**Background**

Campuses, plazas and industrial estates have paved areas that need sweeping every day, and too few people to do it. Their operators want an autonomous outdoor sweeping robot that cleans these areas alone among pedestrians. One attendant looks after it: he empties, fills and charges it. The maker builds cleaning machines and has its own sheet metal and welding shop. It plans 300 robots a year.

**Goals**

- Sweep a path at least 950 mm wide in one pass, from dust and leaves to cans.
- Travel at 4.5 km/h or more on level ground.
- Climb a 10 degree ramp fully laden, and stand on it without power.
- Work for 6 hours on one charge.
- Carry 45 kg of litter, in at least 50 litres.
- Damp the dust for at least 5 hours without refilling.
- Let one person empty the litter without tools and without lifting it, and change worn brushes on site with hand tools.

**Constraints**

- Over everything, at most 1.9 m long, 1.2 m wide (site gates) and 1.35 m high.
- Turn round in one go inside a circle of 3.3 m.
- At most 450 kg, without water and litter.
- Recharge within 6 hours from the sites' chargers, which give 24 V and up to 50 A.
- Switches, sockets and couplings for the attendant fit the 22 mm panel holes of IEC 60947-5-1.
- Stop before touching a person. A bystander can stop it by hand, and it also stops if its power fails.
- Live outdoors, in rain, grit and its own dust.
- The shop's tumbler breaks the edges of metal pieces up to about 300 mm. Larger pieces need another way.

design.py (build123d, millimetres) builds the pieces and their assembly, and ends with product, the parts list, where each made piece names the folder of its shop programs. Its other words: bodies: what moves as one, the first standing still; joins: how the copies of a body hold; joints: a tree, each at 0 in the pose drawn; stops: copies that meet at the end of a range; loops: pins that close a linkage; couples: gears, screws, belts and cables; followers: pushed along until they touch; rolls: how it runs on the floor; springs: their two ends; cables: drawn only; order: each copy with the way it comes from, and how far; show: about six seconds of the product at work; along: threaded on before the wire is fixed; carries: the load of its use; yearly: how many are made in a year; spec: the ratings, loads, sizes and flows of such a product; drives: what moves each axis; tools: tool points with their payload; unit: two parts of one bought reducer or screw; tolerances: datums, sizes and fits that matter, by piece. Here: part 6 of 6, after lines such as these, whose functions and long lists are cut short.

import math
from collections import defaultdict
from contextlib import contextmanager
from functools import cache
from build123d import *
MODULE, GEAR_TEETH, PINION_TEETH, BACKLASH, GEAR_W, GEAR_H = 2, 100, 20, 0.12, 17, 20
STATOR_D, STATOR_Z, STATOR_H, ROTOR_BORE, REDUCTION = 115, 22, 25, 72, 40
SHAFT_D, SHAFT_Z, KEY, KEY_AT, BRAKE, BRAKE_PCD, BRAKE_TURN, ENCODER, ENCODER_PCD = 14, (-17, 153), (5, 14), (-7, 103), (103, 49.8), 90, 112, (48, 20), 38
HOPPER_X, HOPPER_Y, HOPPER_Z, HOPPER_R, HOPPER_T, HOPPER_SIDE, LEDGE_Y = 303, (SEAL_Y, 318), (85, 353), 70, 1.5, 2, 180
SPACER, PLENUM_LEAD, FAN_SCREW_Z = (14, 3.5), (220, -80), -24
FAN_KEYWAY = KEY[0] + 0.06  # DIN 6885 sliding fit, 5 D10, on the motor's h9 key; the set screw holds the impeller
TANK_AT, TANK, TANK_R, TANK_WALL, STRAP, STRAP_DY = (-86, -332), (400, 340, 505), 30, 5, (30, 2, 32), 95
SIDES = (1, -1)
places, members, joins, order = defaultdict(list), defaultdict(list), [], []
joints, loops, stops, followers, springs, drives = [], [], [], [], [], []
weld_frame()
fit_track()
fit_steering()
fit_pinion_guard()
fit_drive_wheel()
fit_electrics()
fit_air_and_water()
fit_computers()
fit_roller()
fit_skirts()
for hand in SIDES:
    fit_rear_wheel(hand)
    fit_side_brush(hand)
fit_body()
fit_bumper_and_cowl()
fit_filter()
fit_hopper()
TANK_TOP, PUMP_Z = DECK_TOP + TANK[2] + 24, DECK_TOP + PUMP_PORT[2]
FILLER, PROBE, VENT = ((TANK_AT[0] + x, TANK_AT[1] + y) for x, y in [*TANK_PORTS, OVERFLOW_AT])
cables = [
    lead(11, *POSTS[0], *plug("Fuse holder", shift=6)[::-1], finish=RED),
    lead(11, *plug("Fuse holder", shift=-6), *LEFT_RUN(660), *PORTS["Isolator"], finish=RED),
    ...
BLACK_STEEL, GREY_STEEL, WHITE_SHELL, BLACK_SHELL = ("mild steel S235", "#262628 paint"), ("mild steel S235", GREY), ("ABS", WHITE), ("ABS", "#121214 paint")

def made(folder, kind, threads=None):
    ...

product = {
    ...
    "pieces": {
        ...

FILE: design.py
        "Bolt M8x45": {"bought": "ISO4017 M8x45", "finish": "blackened steel"},
        "Latch grip": made("latch_grip", BLACK_STEEL),
        "Latch lever": made("latch_lever", BLACK_STEEL),
        "Latch trunnion": made("latch_trunnion", ("stainless steel 303", "stainless steel")),
        "Washer M14": {"bought": "ISO7089 M14", "finish": "blackened steel"},
        "Latch rivet": {"bought": "RIVET 6x17", "finish": "blackened steel"},
        "Catch bar": made("catch_bar", ("stainless steel 303", "stainless steel")),
        "Nut M6": {"bought": "ISO4032 M6", "finish": "blackened steel"},
        "Bolt M6x100": {"bought": "ISO4017 M6x100", "finish": "blackened steel"},
    },
    "bodies": dict(members),
    "joins": joins,
    "joints": joints,
    "loops": loops,
    "stops": stops,
    "followers": followers,
    "springs": springs,
    "couples": [
        {"follows": "servo pinion", "drive": "steering", "ratio": -GEAR_TEETH / PINION_TEETH, "between": ["Pinion-1", "Steering gear-1"]},
        {"follows": "encoder pinion", "drive": "steering", "ratio": -GEAR_TEETH / PINION_TEETH, "between": ["Encoder pinion-1", "Steering gear-1"]},
        {"follows": "rotor", "drive": "front wheel", "ratio": REDUCTION, "between": ["Reducer sun-1", "Reducer carrier-1"], "unit": True},
        {"follows": "roller motor", "drive": "roller", "between": ["Motor pulley-1", "Roller pulley-1"], "belt": "Belt-1"},
    ],
    "drives": drives,
    "tools": [{"on": "Hopper shell-1", "at": [0, 60, HOPPER_Z[0]], "payload_kg": 45}],
    "rolls": {"along": [0, -1, 0], "wheels": [["front wheel", "Tyre-1"], ["left wheel", "Tyre-2"], ["right wheel", "Tyre-3"]], "driven_by": "front wheel"},
    "cables": cables,
    "order": order,
    "carries": [{"on": ["Hopper shell-1"], "newtons": 450}, {"on": ["Water tank-1"], "newtons": 600}],
    "tolerances": {
        "together": [["Motor housing", "End shield"]],
        "Impeller": {"features": [{"at": [SHAFT_D / 2 + 1, s * FAN_KEYWAY / 2, FAN_SCREW_Z], "place": 0.03} for s in SIDES]},
    },
    "spec": {"size": [None, 1706, 1199], "grams": 395000, "volts": 24, "watts": 850, "run_hours": 6,
             "flows": [{"of": "water", "bar": 0.1, "in": [*FILLER, TANK_TOP - 2], "out": [TANK_AT[0] + TANK[0] / 2 + 18, TANK_AT[1], PUMP_Z], "bore": 8}]},
    "show": [
        {"move": {"left lift": 11.5, "right lift": 11.5, "left brush": 180, "right brush": 180, "roller": 360, "fan": 720}, "seconds": 1},
        {"move": {"front wheel": 270, "left brush": 1260, "right brush": 1260, "roller": 2160, "fan": 4320}, "seconds": 2.5, "steady": True},
        {"move": {"left lift": -12, "right lift": -12, "roller lift": -20, "steering": 45, "left brush": 1440, "right brush": 1440}, "seconds": 1.2},
        {"move": {"steering": -45}, "seconds": 1.3},
        {"light": True, "seconds": 0.5},
    ],
}
